**Product**
A battery backup module for a RAID controller card. It plugs onto the card and keeps the cache memory alive when the server loses power.

**Who needs it**
Server makers and data-centre operators. Unwritten data in the cache is lost if power fails over a weekend and nothing holds it.

**Goals**
- Hold the memory for 60 hours. In self-refresh it takes up to 45 mW.
- Recharge fully within 6 hours.
- Keep the memory rail between 1.7 and 1.9 V in backup and through the changeover. In normal running the rail passes through the module at up to 1.5 A.
- Let the card read the charge and test the real capacity with the server closed.
- Let staff replace the battery alone, at the bench, with bare hands and no more than 30 N. Taking the module off the card may need a screwdriver.

**Fits onto the card**
- Three screw holes at (0, 0), (55, 0) and (55, 47.8) mm, seen on the module's card-facing side. M2 x 4 or M2 x 5 screws come through the 1.57 mm card from behind.
- Stacking plug centred at (2.15, 9.1), long side along x: 20 ways, 0.635 mm pitch, 6 mm mated height.
- It must also work elsewhere in the chassis, on a 20-way cable at 1 mm pitch.
- The card supplies 12 V.

**Limits**
- 90 x 60 mm in plan, with the 90 along x.
- 14.47 mm above the card (PCI Express).
- 60 g.

**Environment and standards**
- Server air at 10 to 45 °C, about 1.5 m/s. All functions, charging included, over that range.
- Housings to UL 94 V-0; battery to IEC 62133 and, if it is lithium, UN 38.3.

**Volume and supply**
- 50,000 a year.
- We run surface-mount, cable and final assembly lines with plastic joining. Regular suppliers cover sheet metal, turning, die casting, moulding, converted films, batteries and catalogue parts.

The designer's answer:

**How much battery, and where it can go**

The memory takes 45 mW. Through a converter at 80% that is 56 mW, or 15 mA from a 3.7 V cell. I allow 18 mA with the monitors running. Sixty hours then needs 18 × 60 = 1,080 mAh, about 4 Wh. 

Height decides the rest. The stacking pair takes 6 mm of the 14.47 mm and a circuit board 1.2 mm, which leaves 7.27 mm. AAA nickel cells are 10.5 mm thick, so they do not fit behind the board. A lithium polymer pouch does. I choose a catalogue cell of 61 x 40 x 4.2 mm, 1,350 mAh and 24 g. It still gives 60 hours when it has aged to 80% of its capacity. A second one would bring an expected 48 g module to 72 g, and there is no height for it.

The hole pattern and the stacking plug need a board of about 66 x 54 mm. With the cell beside it, the module would be 127 mm long or 94 mm wide, against 90 and 60. So the cell lies flat behind the board, and the electronics face the card. Air passes through the 6 mm gap between them.

The stack is now:

- pack 6.6 mm: 1 mm lid, 0.35 mm for the cell to swell, 4.2 mm cell, 0.05 mm tape, 1 mm case
- gap 0.5 mm, board 1.2 mm, standoffs 6 mm
- total 14.3 mm

**Two boards, split at the battery plug**

The cell's protection has to travel with the cell, so a small board of 13 x 35 x 0.8 mm sits in the pack, past the cell's end. It also carries the gas gauge, so the charge record stays with the battery it describes. The charger, backup converter, changeover switches and a test load stay on the main board and survive a battery change. Neither board's circuits are in the model yet.

The test load draws up to 4.2² / 8.3 Ω = 2.1 W. If the air fills the gap, 54 x 6 mm at 1.5 m/s carries about 0.6 W per kelvin, so it warms by about 4 K.

The pack runs 12 mm past the main board. Five wires leave a 1 mm pitch plug on the board, cross that overhang in an S, turn round the pack's end and enter a notch in its wall. Silicone fills the notch, and its bead, wider than the notch, takes a pull on the lead. Polyimide tape holds the S down.

**Holding the pack without tools**

Screws need a driver, and a glued pack cannot be changed by hand. I want a fixed hook on one long edge and a spring clip on the other, each in a notch of the board so that nothing adds to the 54 mm width.

The first idea for the clip is a plain finger standing up from the case's rim. It can be only 7.3 mm long to the board's top. Moved 0.7 mm at 1 mm thickness, it strains 1.5 × 1 × 0.7 / 7.3² = 2%. I want about 1% for a part that is flexed again and again.

So the finger stands in the middle of a bow along the case's front wall, fast at both ends. The bow is 45 mm long with 40.8 mm free, 5.6 mm high and about 2 mm thick. In bending alone it gives about 25 N/mm; with its twist I estimate 19 N/mm at the barbs.

- **Release:** 0.7 mm of barb takes 0.7 × 19 = 13.3 N at the barbs, and a little more for friction. That puts 13.3 × 40.8 / 8 = 68 N·mm on a 3.8 mm³ section, 18 MPa or 0.7% strain. Twist brings it to about 1%, to be tested.
- **Fitting:** the ramp stands 30° from vertical. With friction of 0.3, 13.3 N sideways needs 14 N down. The board reaches the front cushion only after the ramp, so that force does not add to it.

The hook is 18.4 mm wide and does not need to bend. Its lip is bevelled underneath, and so is the case's back edge, so the board goes in at a slant and swings down.

Hook and barbs both bear on the board's card-facing side, where the standoffs also stand. The board's thickness tolerance therefore does not add to the module's height. Two foam cushions take it up: 0.75 mm thick, squeezed to 0.5 mm, pressing with about 9 N in all. Ledges 0.2 mm high stop the board after 0.3 mm more travel, enough to push it past the barbs.

**Moulding hook and barbs without slides**

At 50,000 a year the case and lid are injection moulded in PC-ABS V0. Walls are 1 to 1.2 mm with 1° of draft. The hook's lip and the barbs are undercuts from above, so cores reach them from the open side. The clip's core passes through the gap behind the bow. The hook's core leaves a shaft through the case, and a 1 mm wall separates it from the cell.

The lid is the same resin, so it can be welded ultrasonically to the rim. Keys place it, and one of them sits in the mouth of the hook's shaft.

The boards are FR4, with round corners in the main board's notches for the router. Cell tape, foam pad, cushions, insulator and label are plain outlines with round corners, cut on steel-rule dies.

**Bought parts**

The three standoffs are 4.75 mm round steel spacers, 6 mm long and tapped M2 right through. Each is held by an M2 x 3 screw that uses 1.8 mm of thread, leaving 4.2 mm. The card's M2 x 5 needs 3.43 mm. Two screw heads fall beside the case; the third has a pocket in it, with 0.3 mm of clearance at rest. Pressing the board flat onto the ledges uses all of that.

The stacking socket is rated 0.5 A a contact. Four contacts each way carry the memory's 1.5 A at 0.375 A each. A side-entry 20-way header serves the cable. A film thermistor on the cell stops the charger when the cell is too warm.

**Order of assembly**

1. Join the cell, thermistor and lead to the pack board flat on the bench, and cover the terminals.
2. Lay them in the open case on tape and foam pad. Bed the lead in silicone.
3. Weld the lid on and label it.
4. Solder the connectors to the main board and screw the standoffs on.
5. Stick the cushions to the case, hook the main board in and snap it down.
6. Plug the lead in and tape it.

**Check against the brief**

- **Plan, 90 x 60 mm:** met, 80.7 x 54 mm, measured over the lead where it loops round the pack's end.
- **Height, 14.47 mm:** 14.3 mm nominal. The 0.17 mm left has to cover the standoffs and mouldings, so the tolerance stack is to be tested.
- **Mass, 60 g:** about 48 g estimated; a populated module is to be weighed.
- **60 hours:** 1,350 / 18 = 75 hours from a new cell, 60 at 80% capacity. The 18 mA is to be tested.
- **Recharge in 6 hours:** 1,350 mAh at 0.5 A is 2.7 hours plus the taper; to be tested, once the charger is laid out for the card's 12 V.
- **Memory rail, 1.7 to 1.9 V:** not shown yet. The converter's output and the drop across contacts and switches at 1.5 A have to be worked out, then tested, changeover included.
- **1.5 A through the module:** contact rating met on the stacking socket. On the cable, the wires' own voltage drop will allow less, so 1.5 A is missed there. The rail needs as many of the cable's 20 ways in parallel as the signals can spare, and a greatest cable length worked out from the drop that the 1.7 V limit allows.
- **Charge reading and capacity test:** left to the gauge and test load, whose circuits are not drawn here; accuracy and resistor temperature are to be tested. A capacity test empties the cell, and the 60 hours are missing until it has recharged; the buyer has to say whether the card can stop holding unwritten data meanwhile.
- **Battery change by hand, 30 N:** about 14 N each way at the clip by estimate; this and the plug's pull are to be tested. The release tab is small and needs a fingernail; if staff cannot work it, it must reach further out, where the plan has 6 mm left.
- **10 to 45 °C:** missed at the top. The charger stops when the cell reaches 44.5 °C, so in 45 °C air the module backs up but does not recharge. It needs a cell whose maker allows charging above 45 °C by at least its whole rise over the air with the charger running beside it, to be measured, and a cut-off raised to match. Such a cell may hold less in the same size, and the 60 hours have nothing to spare; cell and pack can then grow by up to 9 mm at the end away from the lead.
- **Card interfaces:** met; from the first standoff, the others are at (55, 0) and (55, 47.8) mm and the socket at (2.15, 9.1) mm, and the 6 mm height is as given.
- **V-0:** the moulded grades are V-0; the rating at 1 mm wall, and at the lid's 0.95 mm under the label, is to be confirmed.
- **IEC 62133 and UN 38.3:** to be tested.

The weak spot is swelling. The cell has 0.35 mm, 8% of its thickness. Beyond that it pushes the lid out, and the height margin is gone after another 0.17 mm. A lithium pouch squeezed like that can tear and catch fire, so the module must stop charging and call for a new pack before the 0.35 mm is used up; ageing the cells chosen for warmer charging at their raised cut-off has to show at what age and capacity that is. The model still lacks this limit, the cell for warmer charging, the boards' circuits, and the sharing-out of the cable's 20 ways with its greatest length; all four hold up its release.

design.py (build123d, millimetres) builds the pieces and their assembly, and ends with product, the parts list, where each made piece names the folder of its shop programs. Its other words: bodies: what moves as one, the first standing still; joins: how the copies of a body hold; flexible: thin and springy; cables: drawn only; order: each copy with the way it comes from, and how far; show: about six seconds of the product at work; stands: false if it is held, hung or bolted down; mounted: what a wall, door or bench holds; part_of: the larger machine; in_place: wound, tied or threaded where it sits; limbs: a latch, tab or flap that bends as part of its piece; yearly: how many are made in a year; spec: the ratings, loads, sizes and flows of such a product; turn: leaves its place by turning; tools: tool points with their payload.

FILE: design.py
"""RAID cache battery module: a charger board with a one-cell pack clipped to its back."""
from math import cos, radians, sin, tan

from build123d import *


DRAFT, CATCH_DRAFT, SHUT_OFF = 1, 0.6, 3
ON_FLOOR = (Align.CENTER, Align.CENTER, Align.MIN)
TO_RIGHT = (Align.MIN, Align.CENTER, Align.MIN)
TO_BACK = (Align.CENTER, Align.MIN, Align.MIN)

# Pack case: wide round the cell, narrow where it overhangs the board
PACK_LEFT, PACK_RIGHT, PACK_FRONT, PACK_BACK = -1, 78, 6.5, 52.9
NARROW_FRONT, PACK_R, TOP_R = 13.5, 0.8, 0.6
STEP_X = 65  # end of the wide part
PACK_H, LID_T, WALL, SIDE, INNER_R = 6.6, 1, 1, 1.2, 0.3
CEILING, WALL_LEAN = PACK_H - WALL, (PACK_H - LID_T) * tan(radians(DRAFT))
POCKET_W, POCKET_L, POCKET_DEPTH = 5, 4.5, 1.4  # room for one screw head
BEVEL_W, BEVEL_H = 1.2, 0.6  # on the back edge, so that the board rolls out of the hook

# Two foam cushions, squeezed by a third, press the board against hook and barbs with about 9 N; ledges stop it
CUSHION_L, CUSHION_W, CUSHION_T, CUSHION_GAP, CUSHIONS = 44, 3, 0.75, 0.5, [(33, 10.5), (33, 44)]
LEDGE_L, LEDGE_H, LEDGES = 36, 0.2, [(3, 27), (57, 27)]

# Main board
BOARD_L, BOARD_W, NOTCH_R = 66, 54, 0.8
BOARD_T = 1.2
BOARD_Z = PACK_H + CUSHION_GAP
BOARD_TOP = BOARD_Z + BOARD_T
HOOK_X, HOOK_NOTCH, CLIP_X, CLIP_NOTCH = 30.6, 2.3, 35.5, 4.6
NOTCHES = [(HOOK_X, BOARD_W, 19.6, HOOK_NOTCH), (CLIP_X, 0, 10.3, CLIP_NOTCH), (13.9, 0, 5.3, 2.2)]  # x, edge, width, depth
FREE_HOLES, FREE_D = [(4, 50.8), (62, 10.5)], 3

# Standoffs, tapped through ISO metric M2: 1.8 for their own screws, 4.2 for the host card's (M2 x 4 or x 5 through 1.57)
POST_LEFT, POST_RIGHT, POST_INSET = 7.3, 62.3, 3.1
STANDOFFS = [(POST_LEFT, POST_INSET), (POST_RIGHT, POST_INSET), (POST_RIGHT, BOARD_W - POST_INSET)]
STANDOFF_D, THREAD, MOUTH_D, EDGE = 4.75, 2, 2.5, 0.2
SCREW_L, SCREW_HOLE, HEAD_D, HEAD_H = 3, 2.2, 4, 1.6
STANDOFF_H = 6  # the stacking pair's mated height: the module stands 14.3 off the card, where PCIe allows 14.47

# Hook and clip, which both bear on the board's top
HOOK_W, HOOK_Y, HOOK_BACK, HOOK_T = 18.4, 49.8, 53.3, 1.2
LIP_BEVEL, LIP_RISE, NOTCH_PLAY = 0.9, 0.4, 0.1
CLIP_W, CLIP_TOP, FINGER_Y, FINGER_T = 9.2, BOARD_TOP + 1.9, 0.8, 1.3
BARB, RAMP, RAMP_H, SLOT_W, SLOT_Y = 0.7, 30, 1.6, 2.7, 3.8
BOW_L, BOW_T, BOW_Y = 45, 2.1, 4.4  # the clip's spring
SHAFT_FRONT, SHAFT_BACK = HOOK_Y - 0.3, BOARD_W - HOOK_NOTCH + 2 * NOTCH_PLAY  # for the core under the lip

# Inside and under the pack
MELT_W, MELT_H = 0.4, 0.3  # energy director, drawn unmelted where the weld sinks it into the case
KEY_W, KEY_L, KEY_H, KEY_PLAY, KEY_X = 1, 6, 1, 0.1, 70
LABEL_L, LABEL_W, LABEL_T, LABEL_AT = 60, 30, 0.05, (38.5, 33)
CELL_L, CELL_W, CELL_T, TERRACE, CELL_X = 61, 40, 4.2, 3, 0.6  # 0.35 is left between it and the lid for swelling
CELL_Y = (PACK_FRONT + SIDE + SHAFT_FRONT - WALL) / 2
FILM_L, FILM_W, FILM_T = 52, 36, 0.05
FOAM_L, FOAM_W, FOAM_T, FOAM_Y = 11, 24, 1.2, 29
GAUGE_L, GAUGE_W, GAUGE_T, GAUGE_AT, GAUGE_CUT = 13, 35, 0.8, (69.5, 33.2, CEILING - FOAM_T), (3.2, 5.7)
GAUGE_FACE = GAUGE_AT[2] - GAUGE_T  # its parts face the lid
TAB_L, TAB_W, TAB_T, TAB_PITCH = 5.5, 3, 0.2, 16
NTC_X, NTC_FILM, NTC_T, NTC_PITCH = 59, 4.5, 0.15, 1.8
PAPER_L, PAPER_W, PAPER_T, PAPER_X = 6, 22, 0.25, 64.3

# Board-to-board socket, 2 x 10 at 0.635 mm, SlimStack type
STACK_AT, STACK_WAYS, STACK_PITCH, STACK_ROWS = (9.45, 12.2), 10, 0.635, 5.8
STACK_L, STACK_W, STACK_H, STACK_FLOOR, STACK_END = 14.2, 6.3, 4.2, 1.2, 1.7

# SH-type side-entry headers and plug, 1 mm pitch
HOST_AT, HOST_WAYS, BATTERY_AT, BATTERY_WAYS = (5.9, 36.6), 20, (54.2, 27.2), 5
PITCH, HEADER_BACK, HEADER_MOUTH, HEADER_H, PIN_Z = 1.0, 1.7, 2.55, 2.9, 1.55
NOSE_L, NOSE_H, NOSE_GRIP, PLUG_OUT, PLUG_H, FLANGE = 3, 1.9, 0.04, 2, 2.8, 1.2
PLUG_AT = (BATTERY_AT[0] + HEADER_MOUTH, BATTERY_AT[1], BOARD_TOP + PIN_Z)

# Lead and tape
WIRE_D, WIRE_PITCH, LEAD_Y, LOOP_X = 0.8, 0.95, 47.3, 79.3
WIRE_COLOURS = ["#14a070", "#1e5a9c", "#1c1c1e", "#f0ece6", "#dc3040"]  # data, clock, minus, thermistor, plus
LEAD_W, LEAD_Z = BATTERY_WAYS * WIRE_PITCH, PACK_H + WIRE_D / 2
LEAD_WAY = [(62.4, 26.3, BOARD_TOP + 1.2, -17, -0.15), (BOARD_L, 25.2, BOARD_TOP + 0.7, -5, -0.6),  # x, y, z, heading, slope
            (69.3, 26.2, LEAD_Z, 40, 0), (71.5, 31.5, LEAD_Z, 90, 0), (70.1, 39.8, LEAD_Z, 100, 0),
            (71.2, 45.3, LEAD_Z, 50, 0), (75.5, LEAD_Y, LEAD_Z, 0, 0), (PACK_RIGHT - 1, LEAD_Y, LEAD_Z, 0, 0)]
# The lead enters clear of case and lid, bedded in silicone, and rises straight into two rows of holes
ENTRY_W, ENTRY_H, ENTRY_FLARE, SEAL_L, SEAL_X = LEAD_W + 1.2, 1.5, 20, 2, 76.4
ENTRY_Z, BEAD_L, BEAD_H = LID_T + ENTRY_H / 2, PACK_RIGHT - SIDE - SEAL_X + SEAL_L / 2, 2
WIRE_HOLES = [(3.6 - 2 * (k % 2), GAUGE_AT[1] - LEAD_Y - (k - BATTERY_WAYS // 2) * WIRE_PITCH) for k in range(BATTERY_WAYS)]
TAPE_X, TAPE_W, TAPE_T, TAPE_DOWN = 71.8, 8, 0.07, 5
TAPE_TENT = [(16.5, PACK_H), (22, BOARD_TOP + 0.2), (28.5, BOARD_TOP + 0.2),  # y, z
             (34, PACK_H + WIRE_D), (49.8, PACK_H + WIRE_D), (51.5, PACK_H)]


def flat_piece(length, width, thickness, radius):
    with BuildPart() as piece:
        with BuildSketch():
            RectangleRounded(length, width, radius)
        extrude(amount=thickness)
    return piece.part


def pack_plan(inset):
    """The pack's outline, drawn in by inset."""
    left, right, back = PACK_LEFT + inset, PACK_RIGHT - inset, PACK_BACK - inset
    front, narrow, step = PACK_FRONT + inset, NARROW_FRONT + inset, STEP_X - inset
    with BuildSketch() as plan:
        Polygon((left, front), (step, front), (step, narrow), (right, narrow), (right, back), (left, back), align=None)
        fillet(plan.vertices(), max(PACK_R - inset, 0.5))
    return plan.sketch


def wedge(x, width, bottom, top, front, back):
    """A block whose ends lean in at the shut-off angle; width is at the board's top, front and back are (y at the root, lean)."""
    with BuildPart() as block:
        for z in (bottom, top):
            y0 = front[0] + (z - bottom) * tan(radians(front[1]))
            y1 = back[0] - (z - bottom) * tan(radians(back[1]))
            with BuildSketch(Plane.XY.offset(z)), Locations((x, (y0 + y1) / 2)):
                Rectangle(width + 2 * (BOARD_TOP - z) * tan(radians(SHUT_OFF)), y1 - y0)
        loft()
    return block.part


def catch_cores():
    """The rooms under the hook's bevelled lip, the clip's barbs and its finger tab, which the mould reaches from below."""
    with BuildPart() as throat:
        add(wedge(HOOK_X, HOOK_W, LID_T, BOARD_TOP + 2 * LIP_RISE, (SHAFT_FRONT, CATCH_DRAFT), (SHAFT_BACK, CATCH_DRAFT)))
        with BuildSketch(Plane.YZ.offset(HOOK_X)), Locations((HOOK_Y + LIP_BEVEL, BOARD_TOP)):
            Polygon((0, 0), (HOOK_T * 2, 0), (HOOK_T * 2, 2 * LIP_RISE), (-2 * LIP_BEVEL, 2 * LIP_RISE), align=None)
        extrude(amount=HOOK_W, both=True, mode=Mode.SUBTRACT)
    return [throat.part,
            wedge(CLIP_X, CLIP_W, LID_T, BOARD_TOP, (BOW_Y, CATCH_DRAFT), (PACK_FRONT - 0.5, SHUT_OFF)),
            wedge(CLIP_X, CLIP_W, LID_T, CLIP_TOP - FINGER_T, (FINGER_Y - 2, SHUT_OFF), (BOW_Y - BOW_T, CATCH_DRAFT))]


def lead_entry():
    # A notch in the end wall's rim, flared where the lead turns up
    with BuildPart() as entry:
        with BuildSketch(Plane.XY.offset(LID_T)), Locations((PACK_RIGHT - SIDE / 2, LEAD_Y)):
            Rectangle(SIDE + 1, ENTRY_W)
        extrude(amount=2 * ENTRY_H, taper=SHUT_OFF)
        split(bisect_by=Plane((PACK_RIGHT - SIDE, 0, LID_T + ENTRY_H)).rotated((0, -ENTRY_FLARE, 0)), keep=Keep.BOTTOM)
    return entry.part


def case_hollow():
    # The inside of the case
    with BuildPart() as hollow:
        # A wall parts the cell's room from the shaft under the hook
        with BuildSketch(Plane.XY.offset(LID_T)):
            add(pack_plan(SIDE))
            with Locations((HOOK_X, SHAFT_FRONT - WALL)):
                RectangleRounded(HOOK_W + 3 * WALL, 2 * (PACK_BACK - SHAFT_FRONT), WALL, align=TO_BACK[:2], mode=Mode.SUBTRACT)
        extrude(amount=CEILING - LID_T, taper=DRAFT)
        fillet(hollow.edges().group_by(Axis.Z)[-1], INNER_R)
        with BuildSketch(Plane.XY.offset(CEILING)), Locations(STANDOFFS[2]):
            RectangleRounded(POCKET_W + 2 * WALL, 2 * (POCKET_L + WALL), 1 + WALL)
        extrude(amount=-POCKET_DEPTH, taper=DRAFT, mode=Mode.SUBTRACT)
        add(lead_entry())
    return hollow.part


def make_pack_case():
    barb_y, rim, height = CLIP_NOTCH + BARB, Plane.XY.offset(LID_T), PACK_H - LID_T
    with BuildPart() as case:
        with BuildSketch(rim):
            add(pack_plan(0))
        extrude(amount=height, taper=DRAFT)
        fillet(case.edges().group_by(Axis.Z)[-1], TOP_R)
        with BuildSketch(Plane.XY.offset(PACK_H)), Locations(STANDOFFS[2]):
            RectangleRounded(POCKET_W, 2 * POCKET_L, 1)
        extrude(amount=-POCKET_DEPTH, taper=DRAFT, mode=Mode.SUBTRACT)
        with BuildSketch(Plane.YZ.offset(PACK_LEFT)), Locations((PACK_BACK - WALL_LEAN - BEVEL_W, PACK_H)):
            Polygon((0, 0), (2 * BEVEL_W, -2 * BEVEL_H), (2 * BEVEL_W, 0), align=None)
        extrude(amount=BOARD_L - PACK_LEFT, mode=Mode.SUBTRACT)
        with BuildSketch(Plane.XY.offset(PACK_H)), Locations(*LEDGES):
            SlotOverall(LEDGE_L, WALL, rotation=90)
        extrude(amount=LEDGE_H)
        # Wide hook, a little proud of the back wall
        add(wedge(HOOK_X, HOOK_W, LID_T, BOARD_TOP + HOOK_T, (HOOK_Y, 0), (HOOK_BACK, DRAFT)))
        chamfer(case.faces().sort_by(Axis.Z)[-1].edges(), EDGE)
        # A bow along the front wall, fast at both ends, is the clip's spring: it bends and twists outward
        with BuildSketch(rim), Locations((CLIP_X, PACK_FRONT)):
            RectangleRounded(BOW_L, 2 * (PACK_FRONT - BOW_Y + BOW_T), BOW_T)
        extrude(amount=height, taper=CATCH_DRAFT)
        with BuildSketch(rim), Locations((CLIP_X, (BOW_Y + PACK_FRONT) / 2)):
            RectangleRounded(BOW_L - 2 * BOW_T, PACK_FRONT - BOW_Y, PACK_R)
        extrude(amount=height, taper=-DRAFT, mode=Mode.SUBTRACT)
        # Narrow clip in the middle of the bow, with a finger tab and two ramped barbs
        add(wedge(CLIP_X, CLIP_W, LID_T, CLIP_TOP, (FINGER_Y, 0), (barb_y, 0)))
        shoulders = case.edges(Select.LAST).filter_by(Axis.Y).filter_by_position(Axis.Z, PACK_H - EDGE, PACK_H + EDGE)
        fillet(shoulders, INNER_R)
        with BuildSketch(Plane.YZ.offset(CLIP_X)), Locations((barb_y, CLIP_TOP)):
            Polygon((0, 0), (-RAMP_H * tan(radians(RAMP)), 0), (0, -RAMP_H), align=None)
        extrude(amount=CLIP_W, both=True, mode=Mode.SUBTRACT)
        with Locations((CLIP_X, SLOT_Y, BOARD_TOP)):
            Box(SLOT_W, 2, 2, align=TO_BACK, mode=Mode.SUBTRACT)
        add([case_hollow(), *catch_cores()], mode=Mode.SUBTRACT)
    return case.part


def label_recess():
    return Location(LABEL_AT) * flat_piece(LABEL_L + 1, LABEL_W + 1, LABEL_T, 2.5)


def make_pack_lid():
    # Butt-welded to the middle of the case's rim; one key plugs the shaft under the hook, two lie in the narrow end
    top, inset = Plane.XY.offset(LID_T), SIDE + KEY_PLAY + KEY_W / 2
    with BuildPart() as lid:
        extrude(pack_plan(0), LID_T)
        add(label_recess(), mode=Mode.SUBTRACT)
        with BuildSketch(top):
            add(pack_plan((SIDE - MELT_W) / 2))
            add(pack_plan((SIDE + MELT_W) / 2), mode=Mode.SUBTRACT)
            with Locations((PACK_RIGHT, LEAD_Y)):
                Rectangle(2 * SIDE, ENTRY_W + 1, mode=Mode.SUBTRACT)
        extrude(amount=MELT_H, taper=30)
        with BuildSketch(top):
            with Locations((KEY_X, NARROW_FRONT + inset), (KEY_X, PACK_BACK - inset)):
                SlotOverall(KEY_L, KEY_W)
            with Locations((HOOK_X, (SHAFT_FRONT + SHAFT_BACK) / 2)):
                length = HOOK_W + 2 * (BOARD_TOP - LID_T) * tan(radians(SHUT_OFF)) - 2 * KEY_PLAY
                Rectangle(length, KEY_W)
                with GridLocations(length - KEY_W, 0, 2, 1):
                    Rectangle(KEY_W, SHAFT_BACK - SHAFT_FRONT - 2 * KEY_PLAY)
        extrude(amount=KEY_H, taper=10)
    return lid.part


def make_main_board():
    with BuildPart() as board:
        with BuildSketch():
            Rectangle(BOARD_L, BOARD_W, align=Align.MIN)
            for x, edge, width, depth in NOTCHES:
                with Locations((x, edge)):
                    RectangleRounded(width, 2 * depth, NOTCH_R, mode=Mode.SUBTRACT)
        extrude(amount=BOARD_T)
        with Locations(*FREE_HOLES):
            Hole(FREE_D / 2)
        with Locations(*STANDOFFS):
            Hole(SCREW_HOLE / 2)
    return board.part


def make_pack_board():
    # Carries the protection and the gas gauge; one corner is cut round the screw pocket
    with BuildPart() as board:
        with BuildSketch() as outline:
            Rectangle(GAUGE_L, GAUGE_W)
            with Locations((-GAUGE_L / 2, -GAUGE_W / 2)):
                Rectangle(*GAUGE_CUT, align=Align.MIN, mode=Mode.SUBTRACT)
            fillet(outline.vertices(), 1)
        extrude(amount=GAUGE_T)
    return board.part


def make_standoff():
    with BuildPart() as standoff:
        Cylinder(STANDOFF_D / 2, STANDOFF_H, align=ON_FLOOR)
        chamfer(standoff.edges().filter_by(GeomType.CIRCLE), EDGE)
        with Locations(Plane.XY.offset(STANDOFF_H), -Plane.XY):
            CounterSinkHole(THREAD / 2, MOUTH_D / 2, counter_sink_angle=90)
    return standoff.part


def make_screw():
    with BuildPart() as screw:
        Cylinder(HEAD_D / 2, HEAD_H, align=ON_FLOOR)
        fillet(screw.edges().sort_by(Axis.Z)[-1], 0.85)
        with BuildSketch(Plane.XY.offset(HEAD_H)), PolarLocations(0, 2, angular_range=180):
            Rectangle(2.1, 0.5)
        extrude(amount=-1, mode=Mode.SUBTRACT)
        Cylinder(THREAD / 2, SCREW_L, align=(Align.CENTER, Align.CENTER, Align.MAX))
        chamfer(screw.edges().sort_by(Axis.Z)[0], 0.25)
    return screw.part


def make_foam_pad():
    return flat_piece(FOAM_L, FOAM_W, FOAM_T, 2)


def make_cell_tape():
    return flat_piece(FILM_L, FILM_W, FILM_T, 2)


def make_cushion():
    return flat_piece(CUSHION_L, CUSHION_W, CUSHION_T, 1)


def make_label():
    return flat_piece(LABEL_L, LABEL_W, LABEL_T, 2)


def make_insulator():
    return flat_piece(PAPER_L, PAPER_W, PAPER_T, 1)


def make_lead_seal():
    # Silicone fills the notch round the five wires, and its bead behind the wall takes a pull on them
    with BuildPart() as seal:
        add(lead_entry())
        split(bisect_by=Plane.YZ.offset(SEAL_X + SEAL_L / 2), keep=Keep.BOTTOM)
        with Locations((SEAL_X - SEAL_L / 2, LEAD_Y, LID_T)):
            Box(BEAD_L, ENTRY_W + BEAD_H / 2, BEAD_H, align=TO_RIGHT)
        with BuildSketch(Plane.YZ.offset(SEAL_X)), Locations((LEAD_Y, ENTRY_Z)), GridLocations(WIRE_PITCH, 0, BATTERY_WAYS, 1):
            Circle(WIRE_D / 2)
        extrude(amount=SEAL_L, both=True, mode=Mode.SUBTRACT)
    return seal.part


def make_cell():
    # Pouch with its sealed terrace and two nickel-tipped terminals
    with BuildPart() as cell:
        Box(CELL_L - TERRACE, CELL_W, CELL_T, align=TO_RIGHT)
        fillet(cell.edges(), 0.8)
        with Locations((CELL_L - TERRACE, 0, FOAM_T + GAUGE_T - FILM_T)):
            Box(TERRACE, CELL_W - 2, 0.4, align=(Align.MIN, Align.CENTER, Align.MAX))
            with GridLocations(0, TAB_PITCH, 1, 2):
                Box(TERRACE + TAB_L, TAB_W, TAB_T, align=TO_RIGHT)
    return cell.part


def make_thermistor():
    # Film NTC with its bead on the cell's terrace
    with BuildPart() as ntc:
        Box(NTC_FILM, 3.4, NTC_T, align=TO_RIGHT)
        with Locations((0.4, 0)):
            Box(1.6, 1.2, 0.5, align=TO_RIGHT)
        with Locations((NTC_FILM, 0)), GridLocations(0, NTC_PITCH, 1, 2):
            Box(2.5, 0.5, NTC_T, align=TO_RIGHT)
    return ntc.part


def side_header(ways):
    """Its mouth faces -y, its solder tails +y."""
    width, mouth = (ways + 2) * PITCH, Plane.XZ.offset(HEADER_MOUTH)
    with BuildPart() as header:
        with Locations((0, -HEADER_MOUTH)):
            Box(width, HEADER_MOUTH + HEADER_BACK, HEADER_H, align=TO_BACK)
        chamfer(header.edges().filter_by(Axis.X).group_by(Axis.Z)[-1].sort_by(Axis.Y)[-1], 0.3)
        # A recess in each end for the solder tab
        with Locations((0, -0.9, 0.3)), GridLocations(width, 0, 2, 1):
            Box(0.6, 1.6, HEADER_H, align=ON_FLOOR, mode=Mode.SUBTRACT)
        with BuildSketch(mouth), Locations((0, PIN_Z)):
            Rectangle((ways + 0.6) * PITCH, NOSE_H)
        extrude(amount=-NOSE_L, mode=Mode.SUBTRACT)
        with BuildSketch(mouth.offset(-NOSE_L)), Locations((0, PIN_Z)), GridLocations(PITCH, 0, ways, 1):
            Rectangle(0.2, 0.6)
        extrude(amount=2)
        with Locations((0, HEADER_BACK)), GridLocations(PITCH, 0, ways, 1):
            Box(0.2, 0.7, 0.5, align=TO_BACK)
    return header.part


def make_cable_header():
    return side_header(HOST_WAYS)


def make_battery_header():
    return side_header(BATTERY_WAYS)


def make_battery_plug():
    """Its nose points to +y from the header's mouth."""
    behind = (Align.CENTER, Align.MAX, Align.CENTER)
    with BuildPart() as plug:
        Box((BATTERY_WAYS + 0.6) * PITCH + NOSE_GRIP, NOSE_L, NOSE_H, align=(Align.CENTER, Align.MIN, Align.CENTER))
        Box((BATTERY_WAYS + 1) * PITCH, PLUG_OUT, PLUG_H, align=behind)
        with Locations((0, FLANGE - PLUG_OUT)):
            Box((BATTERY_WAYS + 3) * PITCH, FLANGE, PLUG_H, align=behind)
        fillet(plug.edges().filter_by(Axis.Z).group_by(Axis.Y)[0], 0.3)
        # Each way has a lance window, a socket for the pin and an entry for the wire
        with GridLocations(PITCH, 0, BATTERY_WAYS, 1):
            with Locations((0, 0, PLUG_H / 2)):
                Box(0.55, 0.9, 0.6, align=behind, mode=Mode.SUBTRACT)
            with Locations((0, NOSE_L)):
                Box(0.2, 2.2, 0.6, align=behind, mode=Mode.SUBTRACT)
            with Locations((0, 1 - PLUG_OUT)):
                Box(WIRE_D, 1, 1, align=behind, mode=Mode.SUBTRACT)
    return plug.part

def make_stacking_socket():
    with BuildPart() as socket:
        # Two end blocks, each with a solder tab in its recess; one corner is cut at pin 1
        with BuildSketch() as base:
            with GridLocations(STACK_L - STACK_END, 0, 2, 1):
                Rectangle(STACK_END, STACK_W)
            chamfer(base.vertices().group_by(Axis.X)[-1].sort_by(Axis.Y)[-1], 1.3)
            with GridLocations(STACK_L, 0, 2, 1):
                Rectangle(2.2, 2, mode=Mode.SUBTRACT)
        extrude(amount=1.4)
        with GridLocations(STACK_L - 1, 0, 2, 1):
            Box(1.6, 1.2, 0.4, align=ON_FLOOR)
        # Keyed shroud round a central tongue
        Box(11.6, 4.9, STACK_H, align=ON_FLOOR)
        with BuildSketch(Plane.XY.offset(STACK_H)):
            Rectangle(9.3, 3.7)
            with Locations((0, 0.85)):
                Rectangle(10.8, 2)
            RectangleRounded(7.4, 2.2, 0.25, mode=Mode.SUBTRACT)
        extrude(amount=STACK_FLOOR - STACK_H, mode=Mode.SUBTRACT)
        # Contact windows in the floor, and the solder tails
        with BuildSketch(Plane.XY.offset(STACK_FLOOR)):
            with GridLocations(STACK_PITCH, 2.8, STACK_WAYS, 2):
                Rectangle(0.3, 0.5)
            with GridLocations(7.4, 3.2, 2, 2):
                Rectangle(0.5, 0.4)
        extrude(amount=-STACK_FLOOR / 2, mode=Mode.SUBTRACT)
        with GridLocations(STACK_PITCH, STACK_ROWS, STACK_WAYS, 2):
            Box(0.2, 1, 0.2, align=ON_FLOOR)
    return socket.part


def make_tape():
    """Stuck to the case, tented over the lead, and turned down both sides."""
    low, spread = PACK_H - TAPE_DOWN, TAPE_DOWN * tan(radians(DRAFT))
    front, back = NARROW_FRONT + WALL_LEAN, PACK_BACK - WALL_LEAN
    with BuildPart() as tape:
        with BuildSketch(Plane.YZ):
            with BuildLine() as inside:
                Polyline((front - spread, low), (front, PACK_H), *TAPE_TENT, (back, PACK_H), (back + spread, low))
                fillet([v for v in inside.vertices() if v.X in (front, back)], TOP_R)
                offset(amount=TAPE_T, side=Side.LEFT)
            make_face()
        extrude(amount=TAPE_W / 2, both=True)
    return tape.part


def wire(k):
    """From way k of the plug, over the pack's end, through the notch and up into the pack board."""
    side = k - BATTERY_WAYS // 2
    way = [([PLUG_AT[0] + PLUG_OUT - 1, PLUG_AT[1] + side * PITCH, PLUG_AT[2]], [1, 0, 0])]
    for x, y, z, heading, slope in LEAD_WAY:
        c, s = cos(radians(heading)), sin(radians(heading))
        way.append(([x - side * WIRE_PITCH * s, y + side * WIRE_PITCH * c, z], [c, s, slope]))
    y = LEAD_Y + side * WIRE_PITCH
    way.append(([LOOP_X, y, (LEAD_Z + ENTRY_Z) / 2], [0, 0, -1]))
    way += [([SEAL_X + end * SEAL_L / 2, y, ENTRY_Z], [-1, 0, 0]) for end in (1, -1)]
    way.append(([GAUGE_AT[0] + WIRE_HOLES[k][0], y, GAUGE_FACE], [0, 0, 1]))
    return [["frame", point, heading] for point, heading in way]


if __name__ == "__main__":
    standoff, screw, cushion, over = make_standoff(), make_screw(), make_cushion(), (180, 0, 0)
    assembly = Compound(children=[
        Location((0, 0, 0)) * make_pack_case(),  # Pack case-1
        Location((0, 0, 0)) * make_pack_lid(),  # Pack lid-1
        Location((*LABEL_AT, 0)) * make_label(),  # Label-1
        Location((CELL_X + (CELL_L - TERRACE) / 2, CELL_Y, CEILING), over) * make_cell_tape(),  # Cell tape-1
        Location((GAUGE_AT[0], FOAM_Y, CEILING), over) * make_foam_pad(),  # Foam pad-1
        Location((CELL_X, CELL_Y, CEILING - FILM_T), over) * make_cell(),  # Cell-1
        Location(GAUGE_AT, over) * make_pack_board(),  # Pack board-1
        Location((NTC_X, CELL_Y, GAUGE_FACE), over) * make_thermistor(),  # Thermistor-1
        Location((PAPER_X, CELL_Y, GAUGE_FACE - TAB_T), over) * make_insulator(),  # Insulator-1
        Location((0, 0, 0)) * make_lead_seal(),  # Lead seal-1
        *[Location((*at, PACK_H)) * cushion for at in CUSHIONS],  # Cushion
        Location((0, 0, BOARD_Z)) * make_main_board(),  # Main board-1
        *[Location((*at, BOARD_TOP)) * standoff for at in STANDOFFS],  # Standoff
        *[Location((*at, BOARD_Z), over) * screw for at in STANDOFFS],  # Screw
        Location((*STACK_AT, BOARD_TOP)) * make_stacking_socket(),  # Stacking socket-1
        Location((*HOST_AT, BOARD_TOP), (0, 0, -90)) * make_cable_header(),  # Cable header-1
        Location((*BATTERY_AT, BOARD_TOP), (0, 0, 90)) * make_battery_header(),  # Battery header-1
        Location(PLUG_AT, (0, 0, 90)) * make_battery_plug(),  # Battery plug-1
        Location((TAPE_X, 0, 0)) * make_tape(),  # Tape-1
    ])

UP, DOWN = [0, 0, 1], [0, 0, -1]
CONNECTORS = ["Stacking socket-1", "Cable header-1", "Battery header-1"]
POSTS = ["Standoff-1", "Standoff-2", "Standoff-3"]
product = {
    "name": "RAID controller cache battery module",
    "yearly": 50000,
    "part_of": "RAID controller card", "stands": False, "mounted": POSTS,
    "pieces": {
        "Pack case": {"folder": "pack_case", "material": "PC-ABS V0", "finish": "black plastic"},
        "Pack lid": {"folder": "pack_lid", "material": "PC-ABS V0", "finish": "black plastic"},
        "Main board": {"folder": "main_board", "material": "FR4", "finish": "#14784a plastic"},
        "Pack board": {"folder": "pack_board", "material": "FR4", "finish": "#14784a plastic"},
        "Cell tape": {"folder": "cell_tape", "material": "PET", "finish": "white plastic"},
        "Foam pad": {"folder": "foam_pad", "material": "foam", "finish": "grey plastic"},
        "Cushion": {"folder": "cushion", "material": "foam", "finish": "black foam"},
        "Insulator": {"folder": "insulator", "material": "card", "finish": "#46605a plastic"},  # fish paper
        "Label": {"folder": "label", "material": "PET", "finish": "white plastic"},
        "Standoff": {"bought": "round spacer 4.75 x 6, tapped through M2, nickel-plated steel", "material": "free-cutting steel 11SMnPb30",
                     "finish": "nickel", "grams": 0.7,
                     "threads": [{"male": False, "d": THREAD, "pitch": 0.4, "from": [0, 0, 0], "to": [0, 0, STANDOFF_H]}]},
        "Screw": {"bought": "ISO7045 M2x3 nylon patch"},
        "Cell": {"bought": "lithium polymer cell 424061, 3.7 V 1350 mAh", "finish": "aluminium", "grams": 24},
        # It falls to 3 kohm at 44.5 C, where the charger stops
        "Thermistor": {"bought": "film NTC thermistor 6.8k, B 3950", "finish": "#c88a28 plastic", "grams": 0.01},
        "Lead seal": {"bought": "neutral-cure silicone adhesive", "material": "silicone", "finish": "white plastic", "grams": 0.02},
        "Stacking socket": {"bought": "board-to-board socket 2 x 10, 0.635 mm pitch, 6 mm mated, 0.5 A a contact",
                            "material": "PA6-GF30 V0", "finish": "#e8d8bc plastic", "grams": 0.4},
        "Cable header": {"bought": "SH-type side-entry header, 20 ways, 1 mm pitch, 1 A", "material": "PA6-GF30 V0",
                         "finish": "#e4e0ce plastic", "grams": 0.4},
        "Battery header": {"bought": "SH-type side-entry header, 5 ways, 1 mm pitch, 1 A", "material": "PA6-GF30 V0",
                           "finish": "#ead9b8 plastic", "grams": 0.15},
        "Battery plug": {"bought": "SH-type crimp plug, 5 ways, 1 mm pitch, 1 A", "material": "PA6 V0",
                         "finish": "white plastic", "grams": 0.1},
        "Tape": {"bought": "polyimide adhesive tape 8 mm", "finish": "#d89010 clear", "flexible": True, "grams": 0.04},
    },
    "bodies": {"frame": ["Pack case-1"]},
    "joins": [
        ["Pack lid-1", "Pack case-1", "weld"],  # ultrasonic
        ["Label-1", "Pack lid-1", "glue"], ["Cell-1", "Cell tape-1", "glue"], ["Pack board-1", "Foam pad-1", "glue"],
        *[[name, "Pack case-1", "glue"] for name in ("Cell tape-1", "Foam pad-1", "Lead seal-1", "Cushion-1", "Cushion-2")],
        ["Cell-1", "Pack board-1", "solder"], ["Insulator-1", "Cell-1", "glue"],  # both at the terminals, clear of the pouch
        ["Thermistor-1", "Pack board-1", "solder"], ["Thermistor-1", "Cell-1", "glue"],
        *[[name, "Main board-1", "solder"] for name in CONNECTORS],
        ["Main board-1", "Pack case-1", "snap"], ["Tape-1", "Pack case-1", "glue"],
        ["Battery plug-1", "Battery header-1", "press"],  # a friction lock that pulls apart by hand
    ],
    # The bow bends between its two ends as well as twisting, 19 N a mm at the barbs, which let go at 14 N;
    "limbs": [{"name": "clip", "of": "Pack case-1", "at": [CLIP_X, BOW_Y - BOW_T / 2, (LID_T + PACK_H) / 2], "axis": [1, 0, 0], "range": [0, 13],
               "box": [[CLIP_X - BOW_L / 2 + BOW_T + PACK_R, 0, -0.1], [CLIP_X + BOW_L / 2 - BOW_T - PACK_R, PACK_FRONT - 1, CLIP_TOP + 0.1]]}],
    "cables": [{"d": WIRE_D, "finish": f"{colour} plastic", "through": wire(k)} for k, colour in enumerate(WIRE_COLOURS)],
    "order": [
        # Cell and pack board are joined flat on the bench, and laid in the open case, whose walls guide them
        {"put": ["Pack case-1"]},
        {"put": ["Cell tape-1", "Foam pad-1"], "from": DOWN, "travel": 10},
        {"group": "core", "steps": [
            {"put": ["Pack board-1"]},
            *[{"put": [name], "from": DOWN, "travel": 10} for name in ("Cell-1", "Thermistor-1", "Insulator-1")]]},
        {"put": ["@core"], "from": DOWN, "travel": 10},
        {"put": ["Lead seal-1"], "in_place": "poured"},
        *[{"put": [name], "from": DOWN, "travel": 10} for name in ("Pack lid-1", "Label-1")],
        {"put": ["Cushion-1", "Cushion-2"], "from": UP, "travel": 10},
        {"group": "charger", "steps": [
            {"put": ["Main board-1"]},
            {"put": CONNECTORS, "from": UP, "travel": 10},
            {"put": POSTS, "from": UP, "travel": 10},
            {"put": ["Screw-1", "Screw-2", "Screw-3"], "from": DOWN, "travel": 10}]},
        # The board goes under the hook at a slant, and swings down past the clip
        {"put": ["@charger"], "turn": {"at": [HOOK_X, HOOK_Y + LIP_BEVEL, BOARD_TOP], "axis": [-1, 0, 0], "angle": 4.5},
         "path": [[0, -2.1, 0.16], [0, 0, 15]]},
        # The plug already hangs on the lead, which went in with the pack board
        {"put": ["Battery plug-1"], "from": [1, 0, 0], "travel": 10},
        {"put": ["Tape-1"], "from": UP, "travel": 15},
    ],
    "show": [{"light": True, "seconds": 2}, {"light": False, "seconds": 0.5}, {"move": {"clip": 13}, "seconds": 1.2},
             {"move": {"clip": 0}, "seconds": 0.8}, {"light": True, "seconds": 1.5}],
    "spec": {"size": [PACK_RIGHT - PACK_LEFT, BOARD_W, BOARD_TOP + STANDOFF_H], "grams": 48, "volts": 12, "watts": 2.5,
             "celsius": [10, 45], "mates": [[name, "M2"] for name in POSTS],
             # With the card out of the server and its three screws undone, the module pulls straight off the stacking plug;
             # the pack is then unplugged and unclipped on the bench
             "swap": {"pull": DOWN, "grip": "Pack case-1", "tools": True},
             "air": {"in": [-1, 0, 0], "watts": 2.1, "rise": 10}},
}
